## Background
A builder of heavy lathes turns long steel shafts that sag and whip between centres. It needs a self-centering hydraulic steady rest: a fixture on the lathe bed whose three rollers close on a turned band of the shaft and hold it on the lathe's axis, whatever its diameter.

## Goals
- Grip any shaft from 350 to 800 mm without changing parts.
- Keep the shaft's axis within 0.06 mm either way over that range at 40 bar.
- Space the three contacts 120° apart, within 20°.
- Press with at least 24 kN at every roller at 40 bar.
- Let the largest shaft in and out sideways while the rest stays bolted down.
- Close from fully open in 25 s or less on 20 l/min of oil.
- Keep its grip if the oil supply fails.
- Run at a shaft surface speed of 600 m/min.
- Keep chips and coolant away from the rollers and out of the mechanism.

## Constraints
- The oil supply works at 10 to 40 bar. Its relief valve opens at 98 bar, which the rest must survive.
- The bracket has a flat face and four M48 bolts: two 395 mm behind the work axis, 450 mm above and below it, and two 1,205 mm behind, 595 mm above and below.
- Connections: G1/2 for oil, M10x1 for central lubrication, G1/8 for purge air, M30x1.5 for a proximity switch.
- At most 360 mm thick along the bed, without the mounting bolts; 1,700 mm high; 2,250 mm from the work axis to the rear end.
- The workshop crane lifts 5 tonnes.
- Ten a year, to order. It is a premium product: accuracy and life come before price.
- The maker is a heavy machine-tool shop that cuts and grinds steel. At this volume no dies, moulds or casting patterns pay.

## Design

## What the shaft asks for

The radius changes by (800 − 350)/2 = 225 mm. I give 285 mm of travel, so 60 mm is left, nearly all of it for loading. With 180 mm rollers, their centres stand 490 mm from the work axis on the largest shaft, 265 mm on the smallest and 548 mm when open.

## Getting three rollers onto one centre

| Choice | Options | Verdict |
|---|---|---|
| Roller paths | Three radial slides | Two would stand 60° above and below the mouth. With the same travel they leave 2 × (548 sin 60° − 90) = 769 mm, too little for an 800 mm shaft. Three drives must also be tied together. |
| | **One slide, two swinging arms** | The arm rollers open to 859 mm apart, and one cylinder drives all three. |
| Slide to arms | Rack and toothed arms | A constant ratio that is right at 350 and 800 mm puts the arm rollers nearly 2 mm off in mid-range. |
| | **Cam on the slide** | The flanks can follow the exact motion. |
| Opening the arms | Springs | A spring on the tail, 390 mm from the pivot, needs about 200 mm of travel, and a jammed arm stays shut. |
| | **Slotted return levers** | The slide pulls the arms open. |
| Grip without supply | Spring pack | With 285 mm of travel it adds at least that length: 2,285 mm behind the axis, over the limit. |
| | **Pilot-operated check valve** | It traps the oil and adds no length. |

The front bracket bolts lie where the arms want their pivots. I put the pivots there and make the axles hollow, so the bolts pass through them. Each arm reaches 574 mm from pivot to roller and swings 30°. The contacts are 111° and 137° apart at 800 mm, and within 1° of 120° at 350 mm.

## How much cylinder

All three rollers close millimetre for millimetre with the slide, so without friction their forces add up to the piston's thrust. On an 800 mm shaft the centre roller gets the least, 27% of it.

| Bore | Least roller force at 40 bar | Closing at 20 l/min |
|---|---|---|
| 160 mm | 21.5 kN | 17 s |
| **180 mm** | **27.2 kN** | **22 s** |
| 200 mm | 33.6 kN | 27 s |

Only 180 mm meets both limits before friction. At 98 bar the thrust is 25,447 mm² × 9.8 N/mm² = 249 kN. That puts 91.3 kN on each arm roller at 800 mm, which I round up to 92, and 84 kN on the centre one at 350 mm. The four M24 cylinder screws take 62 kN each.

## Cam, followers and pivots

At 800 mm the cam flank slopes 32.7°, so a follower bears 91.3/sin 32.7° = 169 kN at 98 bar. Its bush, 60 mm in bore and length, sees 169,000/(60 × 60) = 47 MPa. A PTFE-lined composite bush bears about 140 MPa in slow motion, so it suits. Roller and follower forces add up to 260 kN at the pivot, shared by two needle bearings on a 110 mm axle.

A cam can only push. On each side a roller on the cam runs in the return lever's curved slot, and the lever's straight flank presses a roller on the arm's tail. Each flank has 0.1 mm of play, so lever and cam never fight.

The slide is a 210 mm high rectangle. Bronze gibs with a 1:50 taper set its play in height to 0.004 mm. Moving a gib in by 8 mm takes up 0.16 mm of wear.

## Fitting it between 360 mm and 5 tonnes

The roller is 115 mm wide in a 125 mm fork, and the arm is 179 mm thick. With a 180 mm space and 70 mm of steel each side, the rest is 320 mm thick. A roller 160 mm wide would make it 365 mm. The body's slab weighs 1.225 × 1.460 × 0.250 m × 7,850 kg/m³ = 3,510 kg before its pockets are cut, so each pocket goes only as deep as the moving parts need.

## Chips, coolant and oil

Hoods and adjustable acetal scrapers guard the arm rollers, and a plate with two strips guards the centre one. Strips follow the round arm hubs, and a polyurethane lip wipes the slide. Purge air keeps a slight pressure inside. Seven metering valves feed the three rollers, the two followers, and the upper and lower gibs.

## Making ten a year

| Pieces | Material | Process and what it asks |
|---|---|---|
| Body; cover | steel C45 | Forged slab; flame-cut plate. Both stress-relieved and portal-milled: round pocket corners, one flat joint |
| Arms, cam | case-hardening steel 16MnCr5 | Flame-cut, milled, case-hardened, ground. Both cam flanks are wire-cut in one setting |
| Slide | alloy steel 42CrMo4 | Milled, nitrided, ground |
| Return levers | alloy steel 42CrMo4 | Laser-cut, milled, nitrided: slot wider than the cutter |
| Gibs, thrust rings | bronze CuSn12 | Gibs sawn, milled and scraped; rings turned |
| Work rollers, followers | bearing steel 100Cr6 | Turned, hardened, ground |
| Axles, follower pins | case-hardening steel 16MnCr5 | Turned, case-hardened, ground: grinding stock and lead-ins |
| Cylinder | steel C45 | Forged block, bored, gun-drilled, honed: run-out for the hone |
| Piston, rod | alloy steel 42CrMo4 | Turned; rod ground and chromed |
| Valve block, hoods | steel C45 | Milled and drilled |
| Plates, scrapers, wipers | C45, S235, stainless 304, brass, acetal, PU, felt | Mostly cut from sheet, so changes need no tools |

I buy the bearings, bushes, seals, check and relief valve cartridges, metering valves, plugs, dowels and screws.

## Building it from the open side

1. Lay the body on its back. Fit plugs, metering valves, thrust rings, pivot axles and rear gibs.
2. Fit the centre roller and cam to the slide and lay it in.
3. Lower the complete arms onto the axles and lay on the return levers.
4. Screw in the rod with its flange and piston, and lock it while its flats can be reached.
5. Fit the cover, then the front gibs, and set all four gibs.
6. Add the cylinder, valve block, wipers and lifting blocks.
7. Bleed, set the relief valve, pressure-test, and measure centring on master diameters.

## Does it meet the brief?

| Target | Verdict |
|---|---|
| 350 to 800 mm | Met: 58 to 283 mm of the 285 mm travel |
| Axis within 0.06 mm | To be tested; estimated at 0.05 mm either way if set up on a 650 to 700 mm bar, but the sum of give and play has still to be set out |
| Contacts within 20° of 120° | Met: worst 137° |
| 24 kN per roller | Not yet shown: 27.2 kN at worst without friction, which may take at most 3.2 kN; cam, bush and seal friction to be worked out, then measured |
| Largest shaft passes | Met, tightly: 804 mm between fully extended scrapers, less about 1.5 mm of arm sag; 833 mm with them drawn back |
| Close in 25 s | Met: 22 s |
| Grip without supply | Open: the check valve traps the oil, but holding time must be worked out from valve and seal leakage, then tested |
| 600 m/min | 1,061 rev/min, with 5 m/s at the seal lips; heating to be tested |
| Long life | Bearing life still to be calculated, at 37 kN per arm roller and 1,061 rev/min |
| Chips and coolant | Not yet met: the scrapers reach an 800 mm shaft with only 0.4 mm to spare, so longer ones must be drawn, then tested |
| Survive 98 bar | Stresses in arms, axles, pins and screws to be calculated first; then to be proved by pressure test |
| Bracket and connections | Met: 55 mm holes for M48, 395 mm behind the axis at ±450 mm and 1,205 mm behind at ±595 mm; G1/2, M10x1, G1/8 and M30x1.5 threads |
| Thickness, height, rear length | Met: 320 of 360, 1,528 of 1,700 and 2,000 of 2,250 mm |
| 5 tonne crane | Met: 4,350 kg |
| Premium price | Not costed |

Some weak spots stay open. Scrapers 2 mm shorter would reach shafts only up to 770 mm; at 800 mm they would stand 1.6 mm off and let fine chips through. Mine reach 2 − 1.6 = 0.4 mm past the surface of the largest shaft, so for that size they must be replaced once 0.4 mm has worn off. That is too little against a surface running at 10 m/s: a longer scraper and slot, so that it can be moved out as it wears, must be drawn before release. The present slots are just long enough to draw the scrapers back for 350 mm. Centring depends on how far arms, cam and bearings give, so the set-up bar must be 650 to 700 mm across. The piston and rod seals and the rear gibs' screws can only be reached by drawing off the cylinder. The oil behind the check valve may then still be under pressure, and when it warms the lathe's relief valve can't protect it. The valve block therefore has a small relief valve of its own, set just above 98 bar, which lets that oil out into the opening line. Its knob lifts the valve by hand and must be pulled before the cylinder is drawn off, with the opening line vented to tank. A warning plate that says so isn't in the model yet and must be added. The pressure test must go up to the valve's setting, and the holding test must count its leakage.

design.py (build123d, millimetres) builds the pieces and their assembly, and ends with product, the parts list, where each made piece names the folder of its shop programs. Its other words: bodies: what moves as one, the first standing still; joins: how the copies of a body hold; joints: a tree, each at 0 in the pose drawn; holds_by: the pair that keeps a setting, or hand, or load; stops: copies that meet at the end of a range; followers: pushed along until they touch; order: each copy with the way it comes from, and how far; show: about six seconds of the product at work; stands: false if it is held, hung or bolted down; mounted: what a wall, door or bench holds; part_of: the larger machine; yearly: how many are made in a year; spec: the ratings, loads, sizes and flows of such a product. Part 1 of 3:

FILE: design.py
"""Self-centring hydraulic steady rest for shafts of 350 to 800 mm.

The rest's own axes: X from the body's rear face toward the work, Y up from the slide's middle, Z through the thickness.
"""
import math

from build123d import *


X, Y, Z = Vector(1, 0, 0), Vector(0, 1, 0), Vector(0, 0, 1)
SIDES = (1, -1)
HALVES = (Location(), Rot(180, 0, 0))  # upper and lower
STAND, HANG = (Align.CENTER, Align.CENTER, Align.MIN), (Align.CENTER, Align.CENTER, Align.MAX)
PITCH = {6: 1, 8: 1.25, 10: 1.5, 12: 1.75, 16: 2, 20: 2.5, 24: 3, 30: 3.5, 36: 4}
KEY = {6: 5, 8: 6, 10: 8, 16: 14, 20: 17, 24: 19}  # sockets of ISO 4762 screws
G12, G18 = (20.96, 1.814), (9.73, 0.907)  # ISO 228 pipe threads G1/2 and G1/8

# Body and cover
HEIGHT, WIDTH, GAP = 1460, 320, 180
TOP, FACE, CHEEK = HEIGHT / 2, WIDTH / 2, GAP / 2
THROAT, LIP, NOSE_LOW, NOSE_HIGH, BROW = Vector(990, 145), Vector(1088, 277), Vector(1225, 358), Vector(1225, 637), Vector(1098, 711)
PIVOT, MOUNT, MOUNT_D = Vector(1080, 450), Vector(270, 595), 55  # for the lathe's four M48 bolts, two through the pivots
WALL, FLOOR, GUIDE_X, CORNER = 60, 65, 900, 25  # pocket
PIVOT_FOOT = -144  # the axles stand on a shoulder in the cover, so the front bolts clamp it to the bracket
OIL_X, OIL_Z, SLIDE_OIL_Y = 352, 129, -76
MAIN_DEEP, METER_STEP, SECOND_OIL_Z, GIB_OIL_Y, GIB_OIL_Z = 40, 30, 148, 120, 104
FEED_X, GROOVE_W, GROOVE_DEEP = 650, 8, 2  # oil groove under the slide
BLOCK_L, BLOCK_H, BLOCK_XS = 252, 68, (151, 869)

# Motion
WORK, OPEN_R, REACH = Vector(1475, 0), 548, 574  # work axis; from it, and from a pivot, to a roller's centre
STROKE = 285
TAIL, TAIL_ANGLE, RETURN_R, RETURN_ANGLE = 540, 211.5, 390, 206  # follower and return pin on the tail
LEVER_AT, CAM_PIN = Vector(130, 480), Vector(290, 230)

# Arms and rollers
ARM_W, HUB_OUT, HUB_IN, BACK_L, TIP_R, TIP_ANGLE = 179, 258, 175, 378, 92, 60
ROLLER_D, ROLLER_W, FORK, FORK_DEEP = 180, 115, 125, 102
AXLE_D, HEAD_D, HEAD_H, PIVOT_D = 60, 75, 6, 110
EDGE, LEAD, ROLLER_BEVEL, ROD_BEVEL = 1, 1.5, 2, 2  # chamfers
SLIP, RUN, TIGHT, OVER = 0.02, 0.03, 0.04, 0.02  # play of axles in bores and in bushes; interference; oversize of m6 dowels
AXLE_FIT, AXLE_LEAD, PIVOT_LEAD = AXLE_D - SLIP, (4, 1.5), (8, 2.5)  # lead-ins as (length, depth)
LOCK_Z, LOCK_W, LOCK_DEEP, PIVOT_LOCK_W = 76, 12, 1.5, 22  # grooves for set screws and oil
TAIL_W, TAIL_R, TAIL_FORK, TAIL_FORK_X, STEP_X, PIN_LOCK_Z = 124, 58, 66, -385, -150, 47
FOLLOWER_D, FOLLOWER_W, FOLLOWER_BUSH, FOLLOWER_WASHER = 120, 63.8, (AXLE_D, 65, 60), (AXLE_D, 85, 1)
SHOULDER_D, SIDE_RING_ID, SIDE_RING_OD, SIDE_RING_T, SPACER_OD = 98, 60.1, 90, 19, 72
ROLLER_SEAL, HUB_SEAL = (SIDE_RING_OD, 110, 12), (PIVOT_D, 130, 8)
TAPER_OD, TAPER_T, TAPER_CONE, TAPER_CUP, TAPER_ROLLER = 110, 29.75, 28, 24, 11.8  # bearing 32212
TAPER_RACE, TAPER_LEAN, TAPER_APEX, TAPER_MIDDLE = 15, 13.2, -167, 187  # its cones
PIVOT_NEEDLE, PIVOT_SEAT_Z, HUB_BORE, HUB_FEED_Z = (PIVOT_D, 130, 40, 5, 48), 25, 110.4, 70  # NK110/40
RING_OD, RING_ID, RING_SEAT = 230, 110.5, 25  # thrust ring
RING_T = RING_SEAT + CHEEK - ARM_W / 2 - 0.03  # ground to set the arm's end play

# Slide, cam and return levers
SLIDE_H, SLIDE_FRONT = 210, 996
SLIDE_REAR, SLIDE_PLAY, WELL_H, WELL_R = 90, 0.08, 190, 12.5
CAM_T, CAM_REAR, CAM_ROOM = 60, 170, 612
GIB_PLAY, GIB_TAPER, GIB_SET = 0.004, 1 / 50, 8  # bronze taper gibs take out the slide's play in height
REAR_GIB, FRONT_GIB, GIB_LUG = (450, 20, 49.9), (74, 9, GAP - 0.1), (12, 24, 48)  # length, thick end, width
REAR_GIB_Z, FRONT_GIB_X, REAR_GIB_OIL, FRONT_GIB_OIL, GIB_GROOVE = 65, 976, 370, 38, 2.5
RIB, RIB_LIP = Vector(550, 160, 33), 6  # ribs back the rear gibs and keep them in
LEVER_T, LEVER_RIM, LEVER_Z, PIN_D, SLOT_W, LIFT_PLAY = 20, 55, -79.75, 20, 52, 0.1
RETURN_D, RETURN_BUSH, JOURNAL_Z, JOURNAL_L, CLIP_GROOVE = 50, (30, 34, 20), -65.5, 24, (-21.9, 1.6, 28.6)
CAM_SHANK, RETURN_SHANK = (50, 58), (36, 38)  # pressed ends of the pins that carry the return rollers
SWITCH_Y, DOG_OUT = -330, 86  # the lathe's proximity switch reads a dog on the cam when the rest is open

# Guards and wipers
HOOD_R, HOOD_ANGLE, HOOD_TURN, HOOD_FLAT, SCRAPER_ANGLE = 119, 52, -2, 108, -37
SCRAPER_T, SCRAPER_BACK, SCRAPER_OUT, SCRAPER_SET, SCRAPER_Z = 6, 38, 61, 18, 45
PLATE_T, BACK_PLATE_L, INNER_PLATE_X, INNER_PLATE_L, INNER_PLATE_Y = 5, 130, -140, 66, -53
WINDOW_T, WINDOW_H, WINDOW_W, WINDOW_R, RELIEF_R = 16, 66, 119, 4, ROLLER_D / 2 + 0.5
WINDOW_PLATE = (SLIDE_H - 0.4, GAP - 0.4)
WELL_DRAIN = (17, 24, 8)  # notch that drains the centre roller's well
STRIP_W, STRIP_Y, STRIP_BEVEL, FRAME_W, FRAME_H, FRAME_T = 39, 78.5, 2, 228, 262, 3
SLIDE_LIP_T, SLIDE_LIP_GRIP, SLIDE_LIP_FREE = 2, 0.4, 2  # rubber lip under the frame
OUTER_X, OUTER_H, OUTER_FLAT, SEAL_SEAT, SEAL_T, INNER_W, INNER_NOTCH = 1058, 16, 21, 2, 6, 36, 7
INNER_PLAY = 0.4  # of the inner wiper in its recess

# Cylinder and safety valve
CYL_L, CYL_H, GALLERY_Y, CLAMP_Z = 525, 470, 180, 58
BORE, ROD_D, PISTON_L, FLANGE_L = 180, 70, 70, 98
COLLAR_D, COLLAR_L, SPIGOT_D, SPIGOT_L, NUT_ROOM = 220, 20, 130, 30, (140, 32)
ROD_THREAD, ROD_PITCH, STUD_L, NECK_D, NUT_L, FLATS, FLATS_L = 50, 1.5, 60, 52, 22, 60, 26
NECK_L, DOG_D, DOG_L, SEAL_LEAD, ROD_GROUND = 24, 46, 12, 6, ROD_D - 0.08  # the rod is f7 once chromed
BORE_L = FLANGE_L + STROKE + PISTON_L
ROD_L = SLIDE_REAR + FLANGE_L + STROKE
VALVE_X, VALVE_L, VALVE_W, VALVE_H, VALVE_NOSE, VALVE_NOSE_W, VALVE_R = -335, 110, 216, 64, 118, 70, 8
PORT_H, CARTRIDGE_Z = 36, 66
OIL_WAY, CLAMP_X, OPEN_X, PILOT_X = 10.5, -32, 85, 21  # drillings in the valve block
# Seal grooves as (from, width, diameter at the floor)
FLANGE_O_RING, ROD_SEAL, ROD_BAND, ROD_WIPER = (-66, 6.6, 172), (-80, 11, 85), (-55, 25, 73), (22, 6, 78)
PISTON_SEAL, PISTON_BANDS, NECK_O_RING = (-39, 8.2, 159), [(-23, 15, 177), (-62, 15, 177)], (-13, 4, 47.2)
HUB_O_RING, SIDE_O_RING = (-2.7, 5.4, 116.8), (0, 2.4, 75)  # the first parts the hub's two oil rooms
SQUEEZE = 1.3  # of the piston seal; the rod wiper has half
RELIEFS = [(start, 4, 47.6) for start in (-NECK_L, ROD_L)]  # behind the rod's threads


def polar(radius, angle):
    return X.rotate(Axis.Z, angle) * radius


def opening(stroke):
    """The angle at a pivot between work axis and roller, with all three rollers on one circle."""
    span = (WORK - PIVOT).length
    return math.degrees(math.acos((span**2 + REACH**2 - (OPEN_R - stroke) ** 2) / (2 * span * REACH)))


def on_tail(point, stroke):
    return PIVOT + point.rotate(Axis.Z, opening(stroke) - opening(0))


def beside(path, stroke, left):
    before, here, after = (path(s) for s in (stroke - 0.1, stroke, stroke + 0.1))
    return here + (after - before).normalized().rotate(Axis.Z, 90) * left


def on_flank(stroke):
    """Where the follower touches the cam."""
    return beside(lambda s: on_tail(TAIL_END, s) - X * s, stroke, FOLLOWER_D / 2)


def heading(way):
    return math.degrees(math.atan2(way.Y, way.X))


def lever_way(stroke):
    return on_tail(RETURN_PIN, stroke) - LEVER_AT


def on_lever(stroke):
    """Where the cam's pin stands in the return lever."""
    return (CAM_PIN + X * stroke - LEVER_AT).rotate(Axis.Z, -heading(lever_way(stroke)))


def lying(origin, along, up):
    return Plane(origin, x_dir=along, z_dir=up).location


TIP = polar(REACH, heading(WORK - PIVOT) + opening(0))
TAIL_END, RETURN_PIN, CENTRE = polar(TAIL, TAIL_ANGLE), polar(RETURN_R, RETURN_ANGLE), WORK - X * OPEN_R
SLOPE, GIB_ANGLE = (LIP - THROAT).normalized(), heading(Vector(1, GIB_TAPER))
OUTER_W = BROW.X - OUTER_X
OUTER_SECTION = [(0, 0), (OUTER_W, 0), (OUTER_W, 3), (OUTER_FLAT, OUTER_H), (0, OUTER_H)]

# Where the small pieces lie on the large ones
BLOCKS = [lying((x, TOP, 0), X, Y) for x in BLOCK_XS]
ARMS = [half * Pos(PIVOT) for half in HALVES]
RINGS = [Pos(PIVOT.X, s * PIVOT.Y) * half * Pos(Z * (CHEEK + RING_SEAT)) for half in HALVES for s in SIDES]
LEVERS = [Pos(Z * LEVER_Z) * half * Pos(LEVER_AT) * Rot(0, 0, heading(lever_way(0))) for half in HALVES]
OUTER_WIPERS = [half * Pos(OUTER_X, BROW.Y) for half in HALVES]
INNER_WIPERS = [half * lying(LIP, SLOPE, SLOPE.cross(Z)) * Pos(-INNER_W, 0, -PLATE_T) for half in HALVES]
REAR_GIBS = [Pos(Z * REAR_GIB_Z) * half * Pos(SLIDE_REAR, (SLIDE_H + GIB_PLAY) / 2) for half in HALVES]
FRONT_GIBS = [half * lying((FRONT_GIB_X, (SLIDE_H + GIB_PLAY) / 2), -X, -Z) for half in HALVES]
FRAME, WINDOW = lying(X * (THROAT.X + SLIDE_LIP_T), Y, X), lying(X * SLIDE_FRONT, Y, X)
STRIPS = [Rot(0, 0, a) * Pos(STRIP_Y, 0, WINDOW_T) for a in (0, 180)]
BACK_PLATE = lying(TIP + polar(TIP_R, TIP_ANGLE), polar(1, TIP_ANGLE + 90), polar(1, TIP_ANGLE))
INNER_PLATE = lying(TIP + (INNER_PLATE_X, INNER_PLATE_Y), X, -Y)
SCRAPER = lying(polar(HOOD_FLAT, SCRAPER_ANGLE), polar(1, SCRAPER_ANGLE - 90), polar(1, SCRAPER_ANGLE))
SCRAPERS = [arm * Pos(TIP) * SCRAPER for arm in ARMS]
FLANGE, PISTON, VALVE = lying((0, 0, 0), Y, X), lying(X * (SLIDE_REAR - ROD_L), Y, X), lying((VALVE_X, CYL_H / 2, 0), X, Y)


def holes(at, along, d, depth, **more):
    """A row of like holes."""
    return dict(holes=[Vector(p) for p in at], along=along.normalized(), d=d, depth=depth, **more)


def tapped(at, along, thread, length, depth=None, **more):
    size, pitch = thread if isinstance(thread, tuple) else (thread, PITCH[thread])
    core = round(size - pitch, 1) if size <= 12 else round(2 * (size - pitch)) / 2
    return holes(at, along, core, depth or length + 4 * pitch, tap=size, pitch=pitch, tap_depth=length, **more)


def toward(start, end, d, skip=0, past=0):
    """A slanted drilling that meets another at end."""
    run = Vector(end) - Vector(start)
    return holes([Vector(start) + run.normalized() * skip], run, d, run.length - skip + past)


def placed(row, places):
    return [dict(row, holes=[(at * Pos(p)).position for p in row["holes"]], along=(at * Pos(row["along"])).position - at.position) for at in places]


def under(row, places, thread, length):
    """The threads under a piece's screw holes, for each place of that piece."""
    ends = [p + row["along"] * row["depth"] for p in row["holes"]]
    return placed(tapped(ends, row["along"], thread, length), places)


def between(rows, low, high):
    rows = [dict(row, holes=[p for p in row["holes"] if low < p.Z < high]) for row in rows]
    return [row for row in rows if row["holes"]]


def pairs(points, z):
    return [(x, s * y, z) for x, y, *_ in points for s in SIDES]


def mouths(row, down=0):
    return [Plane(p + row["along"] * down, z_dir=-row["along"]).location for p in row["holes"]]


def seats(places, *rows, down=None):
    """Where the screws or plugs of these holes stand."""
    return [at * mouth for at in places for row in rows for mouth in mouths(row, row.get("counterbore", (0, 0))[1] if down is None else down)]


def drill(*rows):
    tools = []
    for row in rows:
        steps = [(row["d"], row["depth"]), (row.get("tap"), row.get("tap_depth")), row.get("counterbore", (None, None))]
        with Locations(*mouths(row, -1)):
            tools += [Cylinder(d / 2, depth + 1, align=HANG, mode=Mode.PRIVATE) for d, depth in steps if d]
        if "countersink" in row:
            with Locations(*mouths(row)):
                tools.append(Cone(0, row["countersink"] / 2, row["countersink"] / 2, align=HANG, mode=Mode.PRIVATE))
    add(tools, mode=Mode.SUBTRACT)


def rounded(corners):
    """A polygon from (x, y) and (x, y, radius) corners."""
    with BuildSketch() as sketch:
        Polygon(*[c[:2] for c in corners], align=None)
        for x, y, radius in (c for c in corners if len(c) == 3):
            fillet(sketch.vertices().sort_by_distance((x, y, 0))[0], radius)
    return sketch.sketch


def both_halves(corners):
    return corners + [(x, -y, *radius) for x, y, *radius in reversed(corners)]


def xy(point):
    return point.X, point.Y


def groove(start, width, floor, mouth):
    with Locations((0, 0, start)):
        add(ring(min(floor, mouth), max(floor, mouth), width), mode=Mode.SUBTRACT)


def rims(part):
    """The round edges of both ends."""
    levels = part.edges().filter_by(GeomType.CIRCLE).group_by(Axis.Z)
    return levels[0] + levels[-1]


# ---------------------------------------------------------------- Guards and wipers
BACK_PLATE_HOLES = holes(pairs([(24, 76), (104, 76)], PLATE_T), -Z, 6.6, PLATE_T)
INNER_PLATE_HOLES = holes(pairs([(14, 25)], PLATE_T), -Z, 6.6, PLATE_T, countersink=13.5)
SCRAPER_HOLES = holes(pairs([(0, SCRAPER_Z)], SCRAPER_T), -Z, 6.6, SCRAPER_T)
HOOD_HOLES = [holes([polar(HOOD_R, a) + Z * s * 76 for s in SIDES], polar(-1, a), 6.6, HOOD_R - TIP_R + 0.2, counterbore=(11, 4))
              for a in (SCRAPER_ANGLE, 2 * HOOD_TURN - SCRAPER_ANGLE)]
HOOD_THREADS = under(SCRAPER_HOLES, [SCRAPER], 6, HOOD_FLAT - TIP_R + 1)
STRIP_HOLES = holes(pairs([(4.5, 21.5), (4.5, 64.5)], PLATE_T), -Z, 9.1, PLATE_T)  # for sleeves that take the screws' force
WINDOW_HOLES = holes(pairs([(44, 74), (-44, 74)], WINDOW_T), -Z, 9, WINDOW_T, countersink=18)
WINDOW_THREADS = under(STRIP_HOLES, STRIPS, 6, WINDOW_T)
WINDOW_SIDE_HOLES = [holes([(x, s * WINDOW_PLATE[1] / 2, 11) for x in (-74, 74)], Y * -s, 4, 8) for s in SIDES]
FRAME_HOLES = holes(pairs([(122, 45), (57, 104), (-57, 104), (-122, 45)], FRAME_T), -Z, 6.6, FRAME_T + SLIDE_LIP_T)
INNER_HOLES = holes([(10, y, PLATE_T) for y in (-126, 0, 126)], -Z, 6.6, PLATE_T)
BEVEL_LOW, BEVEL_HIGH = Vector(OUTER_SECTION[2]), Vector(OUTER_SECTION[3])
BEVEL_WAY = (BEVEL_LOW - BEVEL_HIGH).cross(Z).normalized()
BEVEL_MID = (BEVEL_LOW + BEVEL_HIGH) / 2
OUTER_HOLES = [holes([(OUTER_FLAT / 2, OUTER_H, s * z) for z in (102, 151) for s in SIDES], -Y, 6.6, OUTER_H, countersink=13.5),
               holes([BEVEL_MID + Z * s * 126 for s in SIDES], BEVEL_WAY, 6.6, 15, countersink=13.5)]


def hood_section():
    with BuildSketch() as section:
        with BuildLine():
            inside = CenterArc((0, 0), TIP_R, -TIP_ANGLE, 2 * TIP_ANGLE + HOOD_TURN)
            outside = CenterArc((0, 0), HOOD_R, HOOD_TURN - HOOD_ANGLE, 2 * HOOD_ANGLE)
            Line(inside @ 0, outside @ 0)
            Line(inside @ 1, outside @ 1)
        make_face()
    return section.sketch


def make_hood():
    with BuildPart() as hood:
        extrude(hood_section(), ARM_W / 2, both=True)
        with Locations(SCRAPER):
            Box(2 * HOOD_R, FORK + 1, HOOD_R, align=STAND, mode=Mode.SUBTRACT)  # the scraper's seat
        drill(*HOOD_HOLES, *HOOD_THREADS)
    return hood.part


def make_scraper():
    with BuildPart() as scraper:
        with BuildSketch():
            with Locations(((SCRAPER_OUT - SCRAPER_BACK) / 2, 0)):
                RectangleRounded(SCRAPER_OUT + SCRAPER_BACK, FORK, 1)
            with Locations(*pairs([(SCRAPER_SET / 2, SCRAPER_Z)], 0)):  # fully out for work of 800 mm, fully in for 350
                SlotCenterToCenter(SCRAPER_SET, SCRAPER_HOLES["d"], mode=Mode.SUBTRACT)
        extrude(amount=SCRAPER_T)
    return scraper.part


def make_back_plate():
    with BuildPart() as plate:
        Box(BACK_PLATE_L, ARM_W, PLATE_T, align=(Align.MIN, Align.CENTER, Align.MIN))
        drill(BACK_PLATE_HOLES)
    return plate.part


def make_inner_plate():
    with BuildPart() as plate:
        Box(INNER_PLATE_L, FORK - 0.6, PLATE_T, align=(Align.MIN, Align.CENTER, Align.MIN))
        drill(INNER_PLATE_HOLES)
    return plate.part


def well_drain():
    with BuildSketch() as notch, Locations((-WINDOW_PLATE[0] / 2, 0)):
        RectangleRounded(2 * WELL_DRAIN[0], WELL_DRAIN[1], WINDOW_R)
    return notch.sketch


def make_window_plate():
    with BuildPart() as plate:
        Box(*WINDOW_PLATE, WINDOW_T, align=STAND)
        with BuildSketch():
            RectangleRounded(WINDOW_H, WINDOW_W, WINDOW_R)
        extrude(amount=WINDOW_T, mode=Mode.SUBTRACT)
        with BuildPart(mode=Mode.SUBTRACT) as relief:  # follows the roller
            with Locations((0, 0, CENTRE.X - SLIDE_FRONT)):
                Cylinder(RELIEF_R, WINDOW_W, rotation=(90, 0, 0))
            fillet(relief.edges().filter_by(GeomType.CIRCLE), WINDOW_R)
        extrude(well_drain(), WELL_DRAIN[2], mode=Mode.SUBTRACT)
        drill(WINDOW_HOLES, *WINDOW_THREADS, *WINDOW_SIDE_HOLES)
    return plate.part


def make_scraper_strip():
    with BuildPart() as strip:
        Box(STRIP_W, GAP, PLATE_T, align=STAND)
        chamfer(strip.edges().group_by(Axis.Z)[-1], STRIP_BEVEL)
        drill(STRIP_HOLES)
    return strip.part


def round_slide(gap, thickness):
    with BuildPart() as frame:
        with BuildSketch():
            RectangleRounded(FRAME_H, FRAME_W, 2)
            Rectangle(SLIDE_H + 2 * gap, GAP + 2 * gap, mode=Mode.SUBTRACT)
        extrude(amount=thickness)
        drill(FRAME_HOLES)
    return frame.part


def make_slide_wiper():
    return round_slide(SLIDE_LIP_FREE, FRAME_T)


def make_slide_lip():
    return round_slide(-SLIDE_LIP_GRIP, -SLIDE_LIP_T)


def make_inner_wiper():
    with BuildPart() as wiper:
        with BuildSketch():
            with Locations((INNER_W / 2, 0)):
                Rectangle(INNER_W - INNER_PLAY, WIDTH)
            with Locations((INNER_W, 0)):
                Rectangle(2 * INNER_NOTCH, GAP, mode=Mode.SUBTRACT)
        extrude(amount=PLATE_T)
        drill(INNER_HOLES)
    return wiper.part


def make_outer_wiper():
    with BuildPart() as wiper:
        extrude(rounded(OUTER_SECTION), FACE, both=True)
        Box(GAP, 2 * SEAL_SEAT, GAP, mode=Mode.SUBTRACT)  # seat of the felt lip
        drill(*OUTER_HOLES)
    return wiper.part


def make_wiper_lip():
    with BuildPart() as lip:
        Box(OUTER_W, GAP - 0.4, SEAL_T, align=(Align.MIN, Align.CENTER, Align.MIN))
    return lip.part


# ---------------------------------------------------------------- Cylinder and safety valve
PLUG, OIL_PLUG = (12, 1.5), (8, 1)
VALVE_HOLES = holes(pairs([(-36, 90), (36, 90)], VALVE_H), -Z, 11, VALVE_H, counterbore=(18, 10))
VALVE_OUTLETS = holes([(CLAMP_X, -CLAMP_Z, 0), (OPEN_X, 0, 0)], Z, OIL_WAY, PORT_H + 6, counterbore=(19, 1.9))
CLAMP_PORT = tapped([(0, VALVE_W / 2, PORT_H)], -Y, G12, 16)  # G1/2
OPEN_PORT = tapped([(VALVE_NOSE, 0, PORT_H)], -X, G12, 16)  # G1/2, ISO 228
OPEN_WAY = holes(OPEN_PORT["holes"], -X, OIL_WAY, VALVE_NOSE - PILOT_X + 5)
CAVITY = tapped([(VALVE_L / 2, -CARTRIDGE_Z, PORT_H)], -X, (26.99, 2.117), 20, 39)  # size 12 cartridge, 1 1/16-12 UN
CAVITY_FORM = [(14.6, 0), (13.7, 3.3), (12.5, 4.5), (12.5, 39), (11.9, 41), (11.9, 63), (11.1, 65.5), (11.1, 94)]  # SAE J1926 seat, seal lead-ins
CARTRIDGE_SEALS = [(23.47, 2.95, 1.5), (20.35, 1.78, 45), (18.77, 1.78, 71)]  # bore, cord and depth in the cavity
CLAMP_WAY = tapped([(0, -VALVE_W / 2, PORT_H)], Y, PLUG, 14, VALVE_W)
PILOT_WAY = tapped([(PILOT_X, VALVE_W / 2, PORT_H)], -Y, OIL_PLUG, 12, VALVE_W / 2 + CARTRIDGE_Z)
# The relief valve stands on the pilot drilling, its outlet; two drillings below bring the trapped oil to its nose
RELIEF_Y, RELIEF_DEEP, RELIEF_WAY_Z = 45, 10, 12
RELIEF_HOLE = tapped([(PILOT_X, RELIEF_Y, VALVE_H)], -Z, (19.05, 1.588), RELIEF_DEEP + 13, RELIEF_DEEP + 22, counterbore=(30, RELIEF_DEEP))  # size 8 cartridge, 3/4-16 UNF
RELIEF_FORM = [(10.3, 0), (9.65, 2.5), (8.75, 3.4), (8.75, 22), (6.9, 22), (6.35, 24), (6.35, 44)]
RELIEF_SEALS = [(16.36, 2.21, 1.12), (9.25, 1.78, 29)]  # bore, cord and depth below its seat
RELIEF_WAYS = [tapped([(PILOT_X, VALVE_W / 2, RELIEF_WAY_Z)], -Y, OIL_PLUG, 12, VALVE_W / 2 + CLAMP_Z + 5),
               tapped([(-VALVE_L / 2, -CLAMP_Z, RELIEF_WAY_Z)], X, OIL_PLUG, 12, VALVE_L / 2 + PILOT_X)]
CYL_HOLES = holes([(-CYL_L, s * 130, t * 125) for s in SIDES for t in SIDES], X, 26, CYL_L, counterbore=(40, 265))
REAR_X, FRONT_X, GAUGE_X, OVERRUN, RAMP = -467, -91, -418, 8, 7.4
CYL_WAYS = [tapped([at], along, PLUG, 14, depth) for at, along, depth in (
    ((REAR_X, CYL_H / 2, CLAMP_Z), -Y, CYL_H / 2 + GALLERY_Y + OVERRUN),  # to the back of the piston
    ((-CYL_L, GALLERY_Y, CLAMP_Z), X, CYL_L + VALVE_X + CLAMP_X + OVERRUN),
    ((-CYL_L, -GALLERY_Y, CLAMP_Z), X, CYL_L + GAUGE_X + OVERRUN),
    ((GAUGE_X, -GALLERY_Y, FACE), -Z, FACE - CLAMP_Z),  # gauge point, clamping
    ((0, GALLERY_Y, 0), -X, OVERRUN - VALVE_X - OPEN_X),
    ((FRONT_X, CYL_H / 2, 0), -Y, (CYL_H - BORE) / 2 + 2),  # to the rod's side
    ((FRONT_X, GALLERY_Y, FACE), -Z, FACE))]  # gauge point, opening
CYL_INLETS = holes([(VALVE * Pos(p)).position for p in VALVE_OUTLETS["holes"]], -Y, OIL_WAY, CYL_H / 2 - GALLERY_Y)
CYL_THREADS = [*under(VALVE_HOLES, [VALVE], 10, 20), tapped([(x, CYL_H / 2, 0) for x in (-370, -160)], -Y, 16, 28)]  # M16 for eye bolts
# A 15 degree lead-in, a relief that takes the piston seal past the port, and a run-out for the hone
CYL_BORE = [(BORE / 2 + wider, x) for wider, x in ((2, -COLLAR_L), (0, -COLLAR_L - RAMP), (0, FRONT_X + 2 * RAMP), (2, FRONT_X + RAMP), (2, FRONT_X - RAMP),
                                                   (0, FRONT_X - 2 * RAMP), (0, RAMP - BORE_L), (1, RAMP - 1 - BORE_L), (1, -BORE_L))]
CYL_INSIDE = [(COLLAR_D / 2, 0), (COLLAR_D / 2, -COLLAR_L), *CYL_BORE,
              (NUT_ROOM[0] / 2, -BORE_L), (NUT_ROOM[0] / 2, -BORE_L - NUT_ROOM[1]), (0, -BORE_L - NUT_ROOM[1])]
VALVE_PLAN = both_halves([(VALVE_NOSE, VALVE_NOSE_W / 2), (VALVE_L / 2, VALVE_NOSE_W / 2), (VALVE_L / 2, VALVE_W / 2), (-VALVE_L / 2, VALVE_W / 2)])
FLANGE_OUTSIDE = [(BORE / 2 - 10, -FLANGE_L), (BORE / 2 - 10, 14 - FLANGE_L), (BORE / 2 - 1.03, 14 - FLANGE_L), (BORE / 2 - 0.03, 17 - FLANGE_L),
                  (BORE / 2 - 0.03, -COLLAR_L), (COLLAR_D / 2 - 0.25, -COLLAR_L), (COLLAR_D / 2 - 0.25, 0), (SPIGOT_D / 2 - 0.03, 0),
                  (SPIGOT_D / 2 - 0.03, SPIGOT_L - 2), (SPIGOT_D / 2 - 2.03, SPIGOT_L)]
FLANGE_BORE, WIPER_MOUTH, PISTON_D = ROD_D + 0.4, 75.5, BORE - 0.6
FLANGE_INSIDE = [(FLANGE_BORE / 2 + EDGE, -FLANGE_L), (FLANGE_BORE / 2, EDGE - FLANGE_L), (FLANGE_BORE / 2, SPIGOT_L - 5),
                 (WIPER_MOUTH / 2, SPIGOT_L - 5), (WIPER_MOUTH / 2, SPIGOT_L)]
PISTON_HOLES = holes(pairs([(0, 52)], -PISTON_L), Z, 10, 12)  # for a pin spanner


def make_cylinder():
    with BuildPart() as cylinder:
        Box(CYL_L, CYL_H, WIDTH, align=(Align.MAX, Align.CENTER, Align.CENTER))
        with BuildSketch():
            Polygon((0, 0), *[(x, r) for r, x in CYL_INSIDE], align=None)
        revolve(axis=Axis.X, mode=Mode.SUBTRACT)
        drill(CYL_HOLES, CYL_INLETS, *CYL_WAYS, *CYL_THREADS)
    return cylinder.part


def make_flange():
    with BuildPart() as flange:
        with BuildSketch(Plane.XZ):
            Polygon(*FLANGE_OUTSIDE, *reversed(FLANGE_INSIDE), align=None)
        revolve(axis=Axis.Z)
        groove(*FLANGE_O_RING, BORE)
        for seal in (ROD_SEAL, ROD_BAND, ROD_WIPER):
            groove(*seal, ROD_D)
    return flange.part


def make_piston():
    with BuildPart() as piston:
        Cylinder(PISTON_D / 2, PISTON_L, align=HANG)
        Hole(ROD_THREAD / 2)
        Cylinder(NECK_D / 2, NECK_L, align=HANG, mode=Mode.SUBTRACT)
        chamfer(rims(piston), LEAD)
        drill(PISTON_HOLES)
        for seal in (PISTON_SEAL, *PISTON_BANDS):
            groove(*seal, BORE)
    return piston.part


def make_piston_rod():
    r = ROD_GROUND / 2
    with BuildPart() as rod:
        Cylinder(ROD_THREAD / 2, ROD_L + STUD_L, align=STAND)
        Cylinder(ROD_THREAD / 2, PISTON_L + NUT_L, align=HANG)
        chamfer(rims(rod), LEAD)
        Cylinder(DOG_D / 2, ROD_L + STUD_L + DOG_L, align=STAND)
        add(revolved((0, 0), (r - ROD_BEVEL, 0), (r, SEAL_LEAD), (r, ROD_L - ROD_BEVEL), (r - ROD_BEVEL, ROD_L), (0, ROD_L)))
        Cylinder(NECK_D / 2 - SLIP, NECK_L, align=HANG)
        for sizes in (NECK_O_RING, *RELIEFS):
            groove(*sizes, NECK_D)
        with Locations(*pairs([(0, ROD_D / 2)], ROD_L)):
            Box(ROD_D, ROD_D - FLATS, FLATS_L, align=HANG, mode=Mode.SUBTRACT)
    return rod.part


def make_valve_block():
    with BuildPart() as block:
        extrude(rounded(VALVE_PLAN), VALVE_H)
        edges = block.edges().group_by(Axis.Z)[-1].sort_by(Axis.Y)
        fillet([edges[0], edges[-1]], VALVE_R)
        drill(VALVE_HOLES, VALVE_OUTLETS, CLAMP_PORT, OPEN_PORT, OPEN_WAY, CAVITY, CLAMP_WAY, PILOT_WAY, RELIEF_HOLE, *RELIEF_WAYS)
        for hole, form in ((CAVITY, CAVITY_FORM), (RELIEF_HOLE, RELIEF_FORM)):
            with Locations(*seats([Pos()], hole)):
                add(revolved((0, 0), *[(r, -deep) for r, deep in form], (0, -form[-1][1])), mode=Mode.SUBTRACT)
    return block.part


# ---------------------------------------------------------------- Body, cover, gibs and lifting blocks
BLOCK_HOLES = holes(pairs([(x, 116) for x in (-90, 0, 90)], BLOCK_H), -Z, 22, BLOCK_H, counterbore=(33, 24))
BLOCK_EYE = tapped([(0, 0, BLOCK_H)], -Z, 36, BLOCK_H, BLOCK_H, countersink=40)  # for an M36 eye bolt
BLOCK_SIDE_EYE = tapped([(45, -FACE, 26)], Y, 36, 54, countersink=40)
BOLT_CIRCLE = [xy(polar(97.5, 30 + 60 * k)) for k in range(6)]
RING_THREADS = tapped(BOLT_CIRCLE, -Z, 16, RING_T, RING_T)
RING_HOLES = [holes(pairs([PIVOT + p for p in BOLT_CIRCLE], s * FACE), Z * -s, 17.5, FACE - CHEEK, counterbore=(26, 17)) for s in SIDES]
RING_SEATS = [holes(pairs([PIVOT], s * CHEEK), Z * s, RING_OD + 0.2, RING_SEAT) for s in SIDES]
PIVOT_BORES = holes(pairs([PIVOT], FACE), -Z, PIVOT_D - SLIP - TIGHT, FACE - CHEEK)  # R7: the tight seat seals the axle's oil grooves
PIVOT_SEATS = holes(pairs([PIVOT], -CHEEK), -Z, PIVOT_D + SLIP, -CHEEK - PIVOT_FOOT)  # G7; the two axles alone locate the cover
COVER_MOUNTS = holes(pairs([MOUNT, PIVOT], -CHEEK), -Z, MOUNT_D, FACE - CHEEK)
COVER_EYES = tapped(pairs([(170, 610), (985, 215)], -FACE), Z, 20, FACE - CHEEK, FACE - CHEEK)  # for eye bolts and jacking screws
MOUNT_HOLES = holes(pairs([MOUNT], FACE), -Z, MOUNT_D, WIDTH)
SIDE_EYES = tapped(pairs([(143, 641), (828, 692)], FACE), -Z, 30, 50, countersink=34)  # for M30 eye bolts
COVER_HOLES = holes(pairs([(30, 250), (70, 620), (430, 640), (825, 695), (940, 165)], -FACE), Z, 22, FACE - CHEEK, counterbore=(33, 24))
LEVER_PINS = holes(pairs([LEVER_AT], -CHEEK), Z, PIN_D - OVER, 64, ream=True)
SPIGOT_BORE = holes([(0, 0, 0)], X, SPIGOT_D, WALL + 1)
LOCK_WAY = (NOSE_LOW - LIP).normalized().rotate(Axis.Z, 90)
LOCK_L = (PIVOT - LIP).dot(LOCK_WAY)
PIVOT_LOCKS = [tapped([(half * Pos(PIVOT - LOCK_WAY * LOCK_L)).position + Z * OIL_Z], (half * Pos(LOCK_WAY)).position, 20, LOCK_L - 45, LOCK_L - 35,
                      counterbore=(24, 40)) for half in HALVES]
REAR_PULL = holes([(-SLIDE_REAR, 10, 12)], X, 11, SLIDE_REAR, counterbore=(18, 12))  # push and pull screws set and lock each gib
REAR_PUSH = tapped([(-SLIDE_REAR, 10, -12)], X, 10, WALL + 16, counterbore=(11, 35))
FRONT_PULL, FRONT_PUSH = holes([(0, 16.5, 11)], X, 9, GIB_LUG[0] + 1), tapped([(0, 16.5, -11)], X, 8, GIB_LUG[0] + 4)
REAR_GIB_THREADS = under(REAR_PULL, [Pos()], 10, 26)
LUG_FLOOR, LUG_ROOM = FRONT_GIB_X - GIB_LUG[0] - GIB_SET, both_halves([(s * (SLIDE_H / 2 + GIB_LUG[1] + 0.5), GIB_LUG[2] / 2 + 6, 6) for s in SIDES])
GIB_HOLES = [*placed(REAR_PULL, REAR_GIBS), *placed(REAR_PUSH, REAR_GIBS), *under(dict(FRONT_PULL, depth=GIB_LUG[0] + GIB_SET), FRONT_GIBS, 8, 26)]
GIB_FEEDS = [toward((x, s * (SLIDE_H / 2 + thick - 2), CHEEK), (x, s * GIB_OIL_Y, GIB_OIL_Z), 4) for s in SIDES for x, thick in (
    (SLIDE_REAR + REAR_GIB_OIL, REAR_GIB[1] - REAR_GIB_OIL * GIB_TAPER), (FRONT_GIB_X - FRONT_GIB_OIL, FRONT_GIB[1] - FRONT_GIB_OIL * GIB_TAPER))]
# A metering valve in the underside for each of: upper roller, follower and gibs; lower gibs; centre roller; lower follower and roller
OIL_LINES = [((0, PIVOT.Y, SECOND_OIL_Z), X), ((NOSE_LOW.X, PIVOT.Y, OIL_Z), -X), *[((THROAT.X, s * GIB_OIL_Y, GIB_OIL_Z), -X) for s in SIDES],
             ((THROAT.X, SLIDE_OIL_Y, OIL_Z), -X), ((0, -PIVOT.Y, SECOND_OIL_Z), X), ((NOSE_LOW.X, -PIVOT.Y, OIL_Z), -X)]
METER_XS = [OIL_X + (k - 1) * METER_STEP for k in range(len(OIL_LINES))]
OIL_BRANCHES = [tapped([at], along, OIL_PLUG, 12, at[0] - x if at[0] else PIVOT.X - PIVOT_D / 2 + 2) for x, (at, along) in zip(METER_XS, OIL_LINES)]
METER_THREAD, METER_SEAT, METER_DEEP, METER_SEAT_L = (12, 1), 9, 62, 14
METER_SEAL_DEEP = METER_DEEP - METER_SEAT_L / 2
RISERS = [toward((x, MAIN_DEEP - TOP, OIL_Z), (x, y, z), 8, METER_DEEP - MAIN_DEEP, OVERRUN) for x, ((_, y, z), _) in zip(METER_XS, OIL_LINES)]
METER_SEATS = [holes([row["holes"][0] - row["along"] * METER_SEAT_L], row["along"], METER_SEAT, METER_SEAT_L, ream=True) for row in RISERS]
METERS = [tapped([row["holes"][0] - row["along"] * METER_DEEP], row["along"], METER_THREAD, 25, METER_DEEP - METER_SEAT_L, counterbore=(18, 10)) for row in RISERS]
OIL_INLET = tapped([(0, MAIN_DEEP - TOP, OIL_Z)], X, (10, 1), 12, METER_XS[-1])  # M10x1 central lubrication
OIL_BLEED = tapped([(OIL_X, TOP, OIL_Z)], -Y, OIL_PLUG, 12, TOP - PIVOT.Y)
SLIDE_FEED = holes([(FEED_X, SLIDE_OIL_Y, CHEEK)], Z, 6, OIL_Z - CHEEK)
PURGE = tapped([(0, 330, 0)], X, G18, 10, WALL + 1)  # G1/8 purge air
SWITCH_PORT = tapped([(0, SWITCH_Y, 0)], X, (30, 1.5), WALL + 4, counterbore=(52, 25))  # plugged until a switch is fitted
DRAIN = tapped([(GUIDE_X, -TOP, 0)], Y, G12, 16, WALL + 1)
RIM_THREADS = [*under(BLOCK_HOLES, BLOCKS, 20, 42), *under(CYL_HOLES, [Pos()], 24, 46), *under(FRAME_HOLES, [FRAME], 6, 14),
               *under(INNER_HOLES, INNER_WIPERS, 6, 9), *under(OUTER_HOLES[0], OUTER_WIPERS, 6, 12),
               *under(dict(OUTER_HOLES[1], depth=8), OUTER_WIPERS, 6, 19)]
BODY_HOLES = [RING_HOLES[0], SIDE_EYES, *under(COVER_HOLES, [Pos()], 20, 40), LEVER_PINS, *PIVOT_LOCKS, *GIB_HOLES, *GIB_FEEDS, *METERS, *METER_SEATS,
              SLIDE_FEED, PURGE, SWITCH_PORT, DRAIN, *between(RIM_THREADS, -CHEEK, FACE)]
COVER_ROWS = [RING_HOLES[1], COVER_HOLES, *between(RIM_THREADS, -FACE, -CHEEK)]
SINK = SLOPE.rotate(Axis.Z, 90) * PLATE_T
FRONT = [xy(p) for p in (THROAT, LIP - SLOPE * INNER_W, LIP - SLOPE * INNER_W + SINK, LIP + SINK, LIP, NOSE_LOW, NOSE_HIGH, BROW)]
OUTLINE = both_halves([*FRONT, (OUTER_X, BROW.Y), (OUTER_X, TOP), (0, TOP)])


def hub_room():
    """The room of an arm's hub: two arcs follow it closely and keep chips out."""
    roof, brow = TOP - WALL - PIVOT.Y, OUTER_X - PIVOT.X
    outer, inner = HUB_OUT + 1, HUB_IN + 1
    with BuildSketch() as room:
        with BuildLine():
            low = CenterArc(PIVOT, inner, -110, 30)
            high = RadiusArc(PIVOT + (brow, math.sqrt(outer**2 - brow**2)), PIVOT + (-math.sqrt(outer**2 - roof**2), roof), -outer)
            Polyline(low @ 1, (NOSE_LOW.X + WALL, (low @ 1).Y), (NOSE_LOW.X + WALL, TOP + WALL), (OUTER_X, TOP + WALL), high @ 0)
            FilletPolyline(high @ 1, (GUIDE_X - WALL, TOP - WALL), (GUIDE_X - WALL, 225), (GUIDE_X, 225), low @ 0, radius=CORNER)
        make_face()
    return room.sketch


def rear_seat(x, lip=0):
    return x, (SLIDE_H + GIB_PLAY) / 2 + REAR_GIB[1] - (x - SLIDE_REAR) * GIB_TAPER - lip


def front_seat(x):
    return x, (SLIDE_H + GIB_PLAY) / 2 + FRONT_GIB[1] + (x - FRONT_GIB_X) * GIB_TAPER


GIB_SLOT, GIB_SLOT_Z = both_halves([(*rear_seat(x), CORNER) for x in (RIB.X + 1.5 * CORNER, WALL)]), 2 * REAR_GIB_Z - CHEEK


def pockets():
    """The body's pockets as (outline, floor, corner radius)"""
    cam_room = rounded(both_halves([(GUIDE_X, TOP - WALL, CORNER), (820, TOP - WALL, CORNER), (560, 560), (200, 545, CORNER), (200, 420), (WALL, 420, CORNER),
                                    (WALL, RIB.Y, CORNER), xy(RIB)]))
    over_ribs = rounded(both_halves([(x, RIB.Y + WALL, CORNER) for x in (RIB.X + WALL, WALL)]))
    guide = rounded(both_halves([front_seat(THROAT.X + WALL), front_seat(GUIDE_X), rear_seat(RIB.X, RIB_LIP), (*rear_seat(WALL, RIB_LIP), CORNER)]))
    ledge = rounded([(70, 360, CORNER), (260, 360, CORNER), (260, 545, CORNER), (70, 545, CORNER)])
    r = GROOVE_W / 2
    oil = [Pos(FEED_X + STROKE / 2, 0) * SlotCenterToCenter(STROKE, GROOVE_W), Pos(FEED_X, SLIDE_OIL_Y / 2) * SlotCenterToCenter(-SLIDE_OIL_Y, GROOVE_W, 90)]
    return [(over_ribs, RIB.Z, CORNER), (cam_room, FLOOR, CORNER), (guide, CHEEK, CORNER), *[(half * hub_room(), CHEEK, CORNER) for half in HALVES],
            *[(half * ledge, 2 * LEVER_Z + CHEEK, CORNER) for half in HALVES], *[(slot, CHEEK + GROOVE_DEEP, r) for slot in oil]]


def make_body():
    rooms = pockets()
    with BuildPart() as body:
        extrude(Pos(0, 0, -CHEEK) * rounded(OUTLINE), CHEEK + FACE)
        for outline, floor, _ in rooms:
            extrude(Pos(0, 0, floor) * outline, WIDTH, dir=-Z, mode=Mode.SUBTRACT)
        extrude(Pos(0, 0, CHEEK) * rounded(GIB_SLOT), CHEEK - GIB_SLOT_Z, dir=-Z, mode=Mode.SUBTRACT)
        extrude(Plane.YZ.offset(LUG_FLOOR) * rounded(LUG_ROOM), WALL, dir=X, mode=Mode.SUBTRACT)
        with Locations(*seats([Pos()], *METER_SEATS)):  # the drill's point leads the O-ring in
            Cone(0, METERS[0]["d"] / 2, 0.3 * METERS[0]["d"], align=HANG, mode=Mode.SUBTRACT)
        drill(PIVOT_BORES, MOUNT_HOLES, RING_SEATS[0], SPIGOT_BORE, *BODY_HOLES, *RISERS, OIL_INLET, OIL_BLEED, *OIL_BRANCHES)
    return body.part


def make_cover():
    with BuildPart() as cover:
        extrude(Pos(0, 0, -FACE) * rounded(OUTLINE), FACE - CHEEK)
        drill(PIVOT_SEATS, COVER_MOUNTS, RING_SEATS[1], COVER_EYES, *COVER_ROWS)
    return cover.part


def gib(length, thick, width, oil_x):
    """Oil runs across its back, and through to a blind groove in its face"""
    with BuildPart() as wedge:
        extrude(rounded([(0, 0), (length, 0), (length, thick - length * GIB_TAPER), (0, thick)]), width / 2, both=True)
        with Locations(Pos(0, thick) * Rot(0, 0, -GIB_ANGLE) * Pos(oil_x, 0)):
            Box(2 * GIB_SET, 2 * GIB_GROOVE, width, mode=Mode.SUBTRACT)
        with BuildSketch(Plane.ZX), Locations((0, oil_x)):
            SlotCenterToCenter(width - 3 * GROOVE_W, GROOVE_W)
        extrude(amount=GROOVE_DEEP / 2, mode=Mode.SUBTRACT)
        drill(holes([X * oil_x], Y, GROOVE_W / 2, thick))
    return wedge.part


def make_rear_gib():
    with BuildPart() as rear:
        add(gib(*REAR_GIB, REAR_GIB_OIL))
        drill(*REAR_GIB_THREADS)
    return rear.part


def make_front_gib():
    (long, high, wide), thick = GIB_LUG, FRONT_GIB[1]
    heel = Y * thick + polar(long, -GIB_ANGLE)
    with BuildPart() as front:
        add(gib(*FRONT_GIB, FRONT_GIB_OIL))
        extrude(rounded([(0, 0), xy(heel), xy(heel + polar(high - thick, 90 - GIB_ANGLE)), (0, high)]), wide / 2, both=True)
        drill(FRONT_PULL, FRONT_PUSH)
    return front.part


def make_lifting_block():
    with BuildPart() as block:
        Box(BLOCK_L, WIDTH, BLOCK_H, align=STAND)
        drill(BLOCK_HOLES, BLOCK_EYE, BLOCK_SIDE_EYE)
    return block.part


def make_thrust_ring():
    with BuildPart() as thrust:
        Cylinder(RING_OD / 2, RING_T, align=HANG)
        Hole(RING_ID / 2)
        chamfer(rims(thrust), EDGE)
        drill(RING_THREADS)
    return thrust.part


# ---------------------------------------------------------------- Arms, slide, cam and levers
TIP_WAY, FORK_KNEE = TIP.normalized(), TIP + (-FORK_DEEP, 50)
# Set screws, and the oil ways behind them: one sealed half of the hub feeds the roller, the other the follower
ARM_WAYS = [tapped([TIP + TIP_WAY * TIP_R + Z * s * LOCK_Z], -TIP_WAY, 10, TIP_R - 25, depth, counterbore=(11, 35)) for s, depth in ((1, None), (-1, TIP_R + REACH - 60))]
TAIL_WAY = tapped([TAIL_END + polar(TAIL_R, TAIL_ANGLE) + Z * PIN_LOCK_Z], -TAIL_END, 10, TAIL_R - 20, TAIL_R + TAIL - 60)
ARM_PINS = [holes([RETURN_PIN + Z * s * TAIL_W / 2], Z * -s, RETURN_SHANK[0], RETURN_SHANK[1] + 2) for s in SIDES]
ARM_BORES = [holes([at + Z * ARM_W / 2], -Z, AXLE_D, ARM_W) for at in (TIP, TAIL_END)]
ARM_SEATS = [holes([Z * s * ARM_W / 2], Z * -s, PIVOT_NEEDLE[1] - TIGHT, ARM_W / 2 - PIVOT_SEAT_Z) for s in SIDES]
HUB_INSIDE = both_halves([(ARM_SEATS[0]["d"] / 2 + 0.5, ARM_W / 2), (ARM_SEATS[0]["d"] / 2, ARM_W / 2 - LEAD), (ARM_SEATS[0]["d"] / 2, PIVOT_SEAT_Z),
                          (HUB_BORE / 2 + 5, PIVOT_SEAT_Z), (HUB_BORE / 2, 10)])
ARM_EYES = [tapped([(40, 205, s * ARM_W / 2), (130, -85, s * ARM_W / 2)], Z * -s, 16, 28) for s in SIDES]  # for eye bolts
ARM_THREADS = [*under(BACK_PLATE_HOLES, [BACK_PLATE], 6, 14), *under(INNER_PLATE_HOLES, [INNER_PLATE], 6, 14),
               *[row for screws in HOOD_HOLES for row in under(screws, [Pos(TIP)], 6, 15)]]
CAM_HOLES = holes(pairs([(240, 60), (540, 60)], -CAM_T / 2), Z, 22, CAM_T, counterbore=(33, 21))
CAM_DOWELS, SLIDE_DOWELS = (holes([(x, 0, -s * CAM_T / 2) for x in (290, 490)], Z, PIN_D - s * OVER, CAM_T) for s in SIDES)
CAM_THREADS = under(CAM_HOLES, [Pos()], 20, CHEEK - CAM_T / 2)
CAM_PINS = holes(pairs([CAM_PIN], -CAM_T / 2), Z, CAM_SHANK[0], CAM_T)
CAM_EYES = holes(pairs([(345, 150)], -CAM_T / 2), Z, 17.5, CAM_T)  # for M16 eye bolts with nuts
DOG_THREAD = tapped([(CAM_REAR, SWITCH_Y, 0)], X, 20, 30, 36)
LEVER_EYE = holes([Z * LEVER_T / 2], -Z, PIN_D + 0.08, LEVER_T)  # runs on a bought pin
SLIDE_BORE = holes([CENTRE + Z * CHEEK], -Z, AXLE_FIT + SLIP, GAP)
SLIDE_LOCKS = [tapped([(SLIDE_FRONT, 0, s * LOCK_Z)], -X, 10, 44, depth) for s, depth in ((1, SLIDE_FRONT - FEED_X + 4), (-1, None))]
ROD_LOCK = tapped([(SLIDE_REAR + STUD_L + DOG_L / 2, 0, -CHEEK)], Z, 10, CHEEK - 20, counterbore=(11, 35))
SLIDE_HOLES = [tapped([X * SLIDE_REAR], X, (ROD_THREAD, ROD_PITCH), STUD_L + 6, CAM_REAR - SLIDE_REAR - 4), ROD_LOCK,
               holes([(FEED_X, 0, CHEEK)], -Z, 6, CHEEK - LOCK_Z), *under(WINDOW_HOLES, [WINDOW], 8, 18)]
SLIDE_EYES = tapped([(x, 0, -CHEEK) for x in (120, 650)], Z, 16, 28)  # for eye bolts
# Sections in (z, x): the tail is thinned to pass the return lever and forked for the follower; the cam bears on the step's rear shoulder
TAIL_CUTS = [*[[(s * TAIL_W / 2, STEP_X, 10), (s * ARM_W, STEP_X), (s * ARM_W, -2 * TAIL), (s * TAIL_W / 2, -2 * TAIL)] for s in SIDES],
             [(TAIL_FORK / 2, TAIL_FORK_X, 5), (-TAIL_FORK / 2, TAIL_FORK_X, 5), (-TAIL_FORK / 2, -2 * TAIL), (TAIL_FORK / 2, -2 * TAIL)]]
CAM_STEP = [(-GAP, CAM_REAR), (CAM_T / 2 + 3, CAM_REAR, 2), (CAM_T / 2 + 3, CAM_REAR + 20, 2), (CAM_T / 2, CAM_REAR + 20), (CAM_T / 2, CAM_ROOM, 2), (-GAP, CAM_ROOM)]


def arm_outline():
    heel = Vector(STEP_X, math.sqrt(HUB_OUT**2 - STEP_X**2))
    with BuildSketch() as outline:
        with BuildLine():
            tip = CenterArc(TIP, TIP_R, -TIP_ANGLE, 2 * TIP_ANGLE)
            Polyline(tip @ 1, tip @ 1 + polar(BACK_PLATE_L, TIP_ANGLE + 90), (BACK_L, HUB_OUT), (0, HUB_OUT))
            RadiusArc((0, HUB_OUT), heel, -HUB_OUT)
            tail = CenterArc(TAIL_END, TAIL_R, 142, 158)
            hub = CenterArc((0, 0), HUB_IN, -125, 79)
            Line(heel, tail @ 0)
            Line(tail @ 1, hub @ 0)
            TangentArc(hub @ 1, tip @ 0, tangent=hub % 1)
        make_face()
        fillet(outline.vertices().sort_by_distance(hub @ 0)[0], 40)
    return outline.sketch


def make_arm():
    with BuildPart() as arm:
        extrude(arm_outline(), ARM_W / 2, both=True)
        with BuildSketch():
            Polygon(*[xy(FORK_KNEE + p) for p in (Vector(), -Y * REACH, X * REACH, polar(REACH, TIP_ANGLE))], align=None)
        extrude(amount=FORK / 2, both=True, mode=Mode.SUBTRACT)
        with Locations(INNER_PLATE):
            Box(REACH, FORK, TIP_R, align=(Align.MIN, Align.CENTER, Align.MIN), mode=Mode.SUBTRACT)
        for section in TAIL_CUTS:
            extrude(Plane.ZX * rounded(section), TAIL, both=True, mode=Mode.SUBTRACT)
        add(revolved((0, ARM_W / 2), *HUB_INSIDE, (0, -ARM_W / 2)), mode=Mode.SUBTRACT)
        groove(*HUB_O_RING, PIVOT_D)
        drill(*ARM_BORES, *ARM_WAYS, TAIL_WAY, *ARM_PINS, *ARM_EYES, *ARM_THREADS)
    return arm.part

def make_slide():
    with BuildPart() as slide:
        with BuildSketch(Plane.YZ.offset(SLIDE_REAR)):
            Rectangle(SLIDE_H, GAP - SLIDE_PLAY)
        extrude(amount=SLIDE_FRONT - SLIDE_REAR)
        extrude(Plane.ZX * rounded(CAM_STEP), SLIDE_H, both=True, mode=Mode.SUBTRACT)
        with BuildSketch(Plane.YZ.offset(CENTRE.X - WELL_H / 2)):
            RectangleRounded(WELL_H, FORK, WELL_R)
        extrude(amount=WELL_H, mode=Mode.SUBTRACT)
        drill(SLIDE_BORE, SLIDE_DOWELS, SLIDE_EYES, *SLIDE_LOCKS, *SLIDE_HOLES, *CAM_THREADS)
    return slide.part


def cam_outline():
    with BuildSketch() as outline:
        with BuildLine():
            flank = Spline(*[on_flank(s) for s in range(-10, STROKE + 10, 10)])
            Line(((flank @ 0).X, 0), flank @ 0)
            Polyline(flank @ 1, (CAM_REAR, (flank @ 1).Y), (CAM_REAR, 0))
            mirror(about=Plane.XZ)
        make_face()
    return outline.sketch


def make_cam():
    with BuildPart() as cam:
        extrude(cam_outline(), CAM_T / 2, both=True)
        drill(CAM_HOLES, CAM_DOWELS, CAM_PINS, CAM_EYES, DOG_THREAD)
    return cam.part


def lever_outline():
    with BuildSketch() as outline:
        Polygon((0, 0), xy(on_lever(0)), xy(on_lever(STROKE)), (lever_way(0).length - RETURN_D / 2, RETURN_D / 2), align=None)
        offset(amount=LEVER_RIM)
    return outline.sketch


def lever_slots(stock=0):
    """A straight flank presses on the arm's roller; the cam's runs in a curved slot, close to the flank that lifts, so the arm doesn't sag."""
    root, flank = lever_way(STROKE).length - RETURN_D / 2 - 5 + stock, RETURN_D / 2 + LIFT_PLAY - stock
    middle = [beside(on_lever, s, (SLOT_W - RETURN_D) / 2 - LIFT_PLAY) for s in range(-5, STROKE + 10, 5)]
    with BuildSketch() as slots:
        add(rounded([(root, flank, RETURN_D / 2), (root, on_lever(STROKE).Y), (root + 3 * LEVER_RIM, 0), (root + 3 * LEVER_RIM, flank)]))
        SlotArc(Edge.make_spline(middle), SLOT_W - 2 * stock)
    return slots.faces()


def make_return_lever():
    with BuildPart() as lever:
        with BuildSketch():
            add(lever_outline())
            add(lever_slots(), mode=Mode.SUBTRACT)
        extrude(amount=LEVER_T / 2, both=True)
        drill(LEVER_EYE)
    return lever.part


def stud_section(shank, length, face):
    """Journal, collar and shank of a pin that is pressed into a face at Z = -face"""
    journal, collar, r = (RETURN_BUSH[0] - RUN) / 2, -JOURNAL_Z - face, (shank + TIGHT) / 2
    return [(journal - 0.5, -JOURNAL_L), (journal, 0.5 - JOURNAL_L), (journal, 0), (shank / 2 + 3, 0), (shank / 2 + 3, collar),
            (r, collar), (r, collar + length - 3), (r - EDGE, collar + length)]


CAM_STUD, RETURN_STUD = stud_section(*CAM_SHANK, CAM_T / 2), stud_section(*RETURN_SHANK, TAIL_W / 2)


def stud(section):
    with BuildPart() as pin:
        add(revolved((0, -JOURNAL_L), *section, (0, section[-1][1])))
        groove(*CLIP_GROOVE, RETURN_BUSH[0])
    return pin.part


def make_cam_pin():
    return stud(CAM_STUD)


def make_return_pin():
    return stud(RETURN_STUD)


# ---------------------------------------------------------------- Rollers and axles
PULLER_R = 41.5
PIVOT_PULLERS = tapped(pairs([(0, PULLER_R)], FACE), -Z, 8, 16)
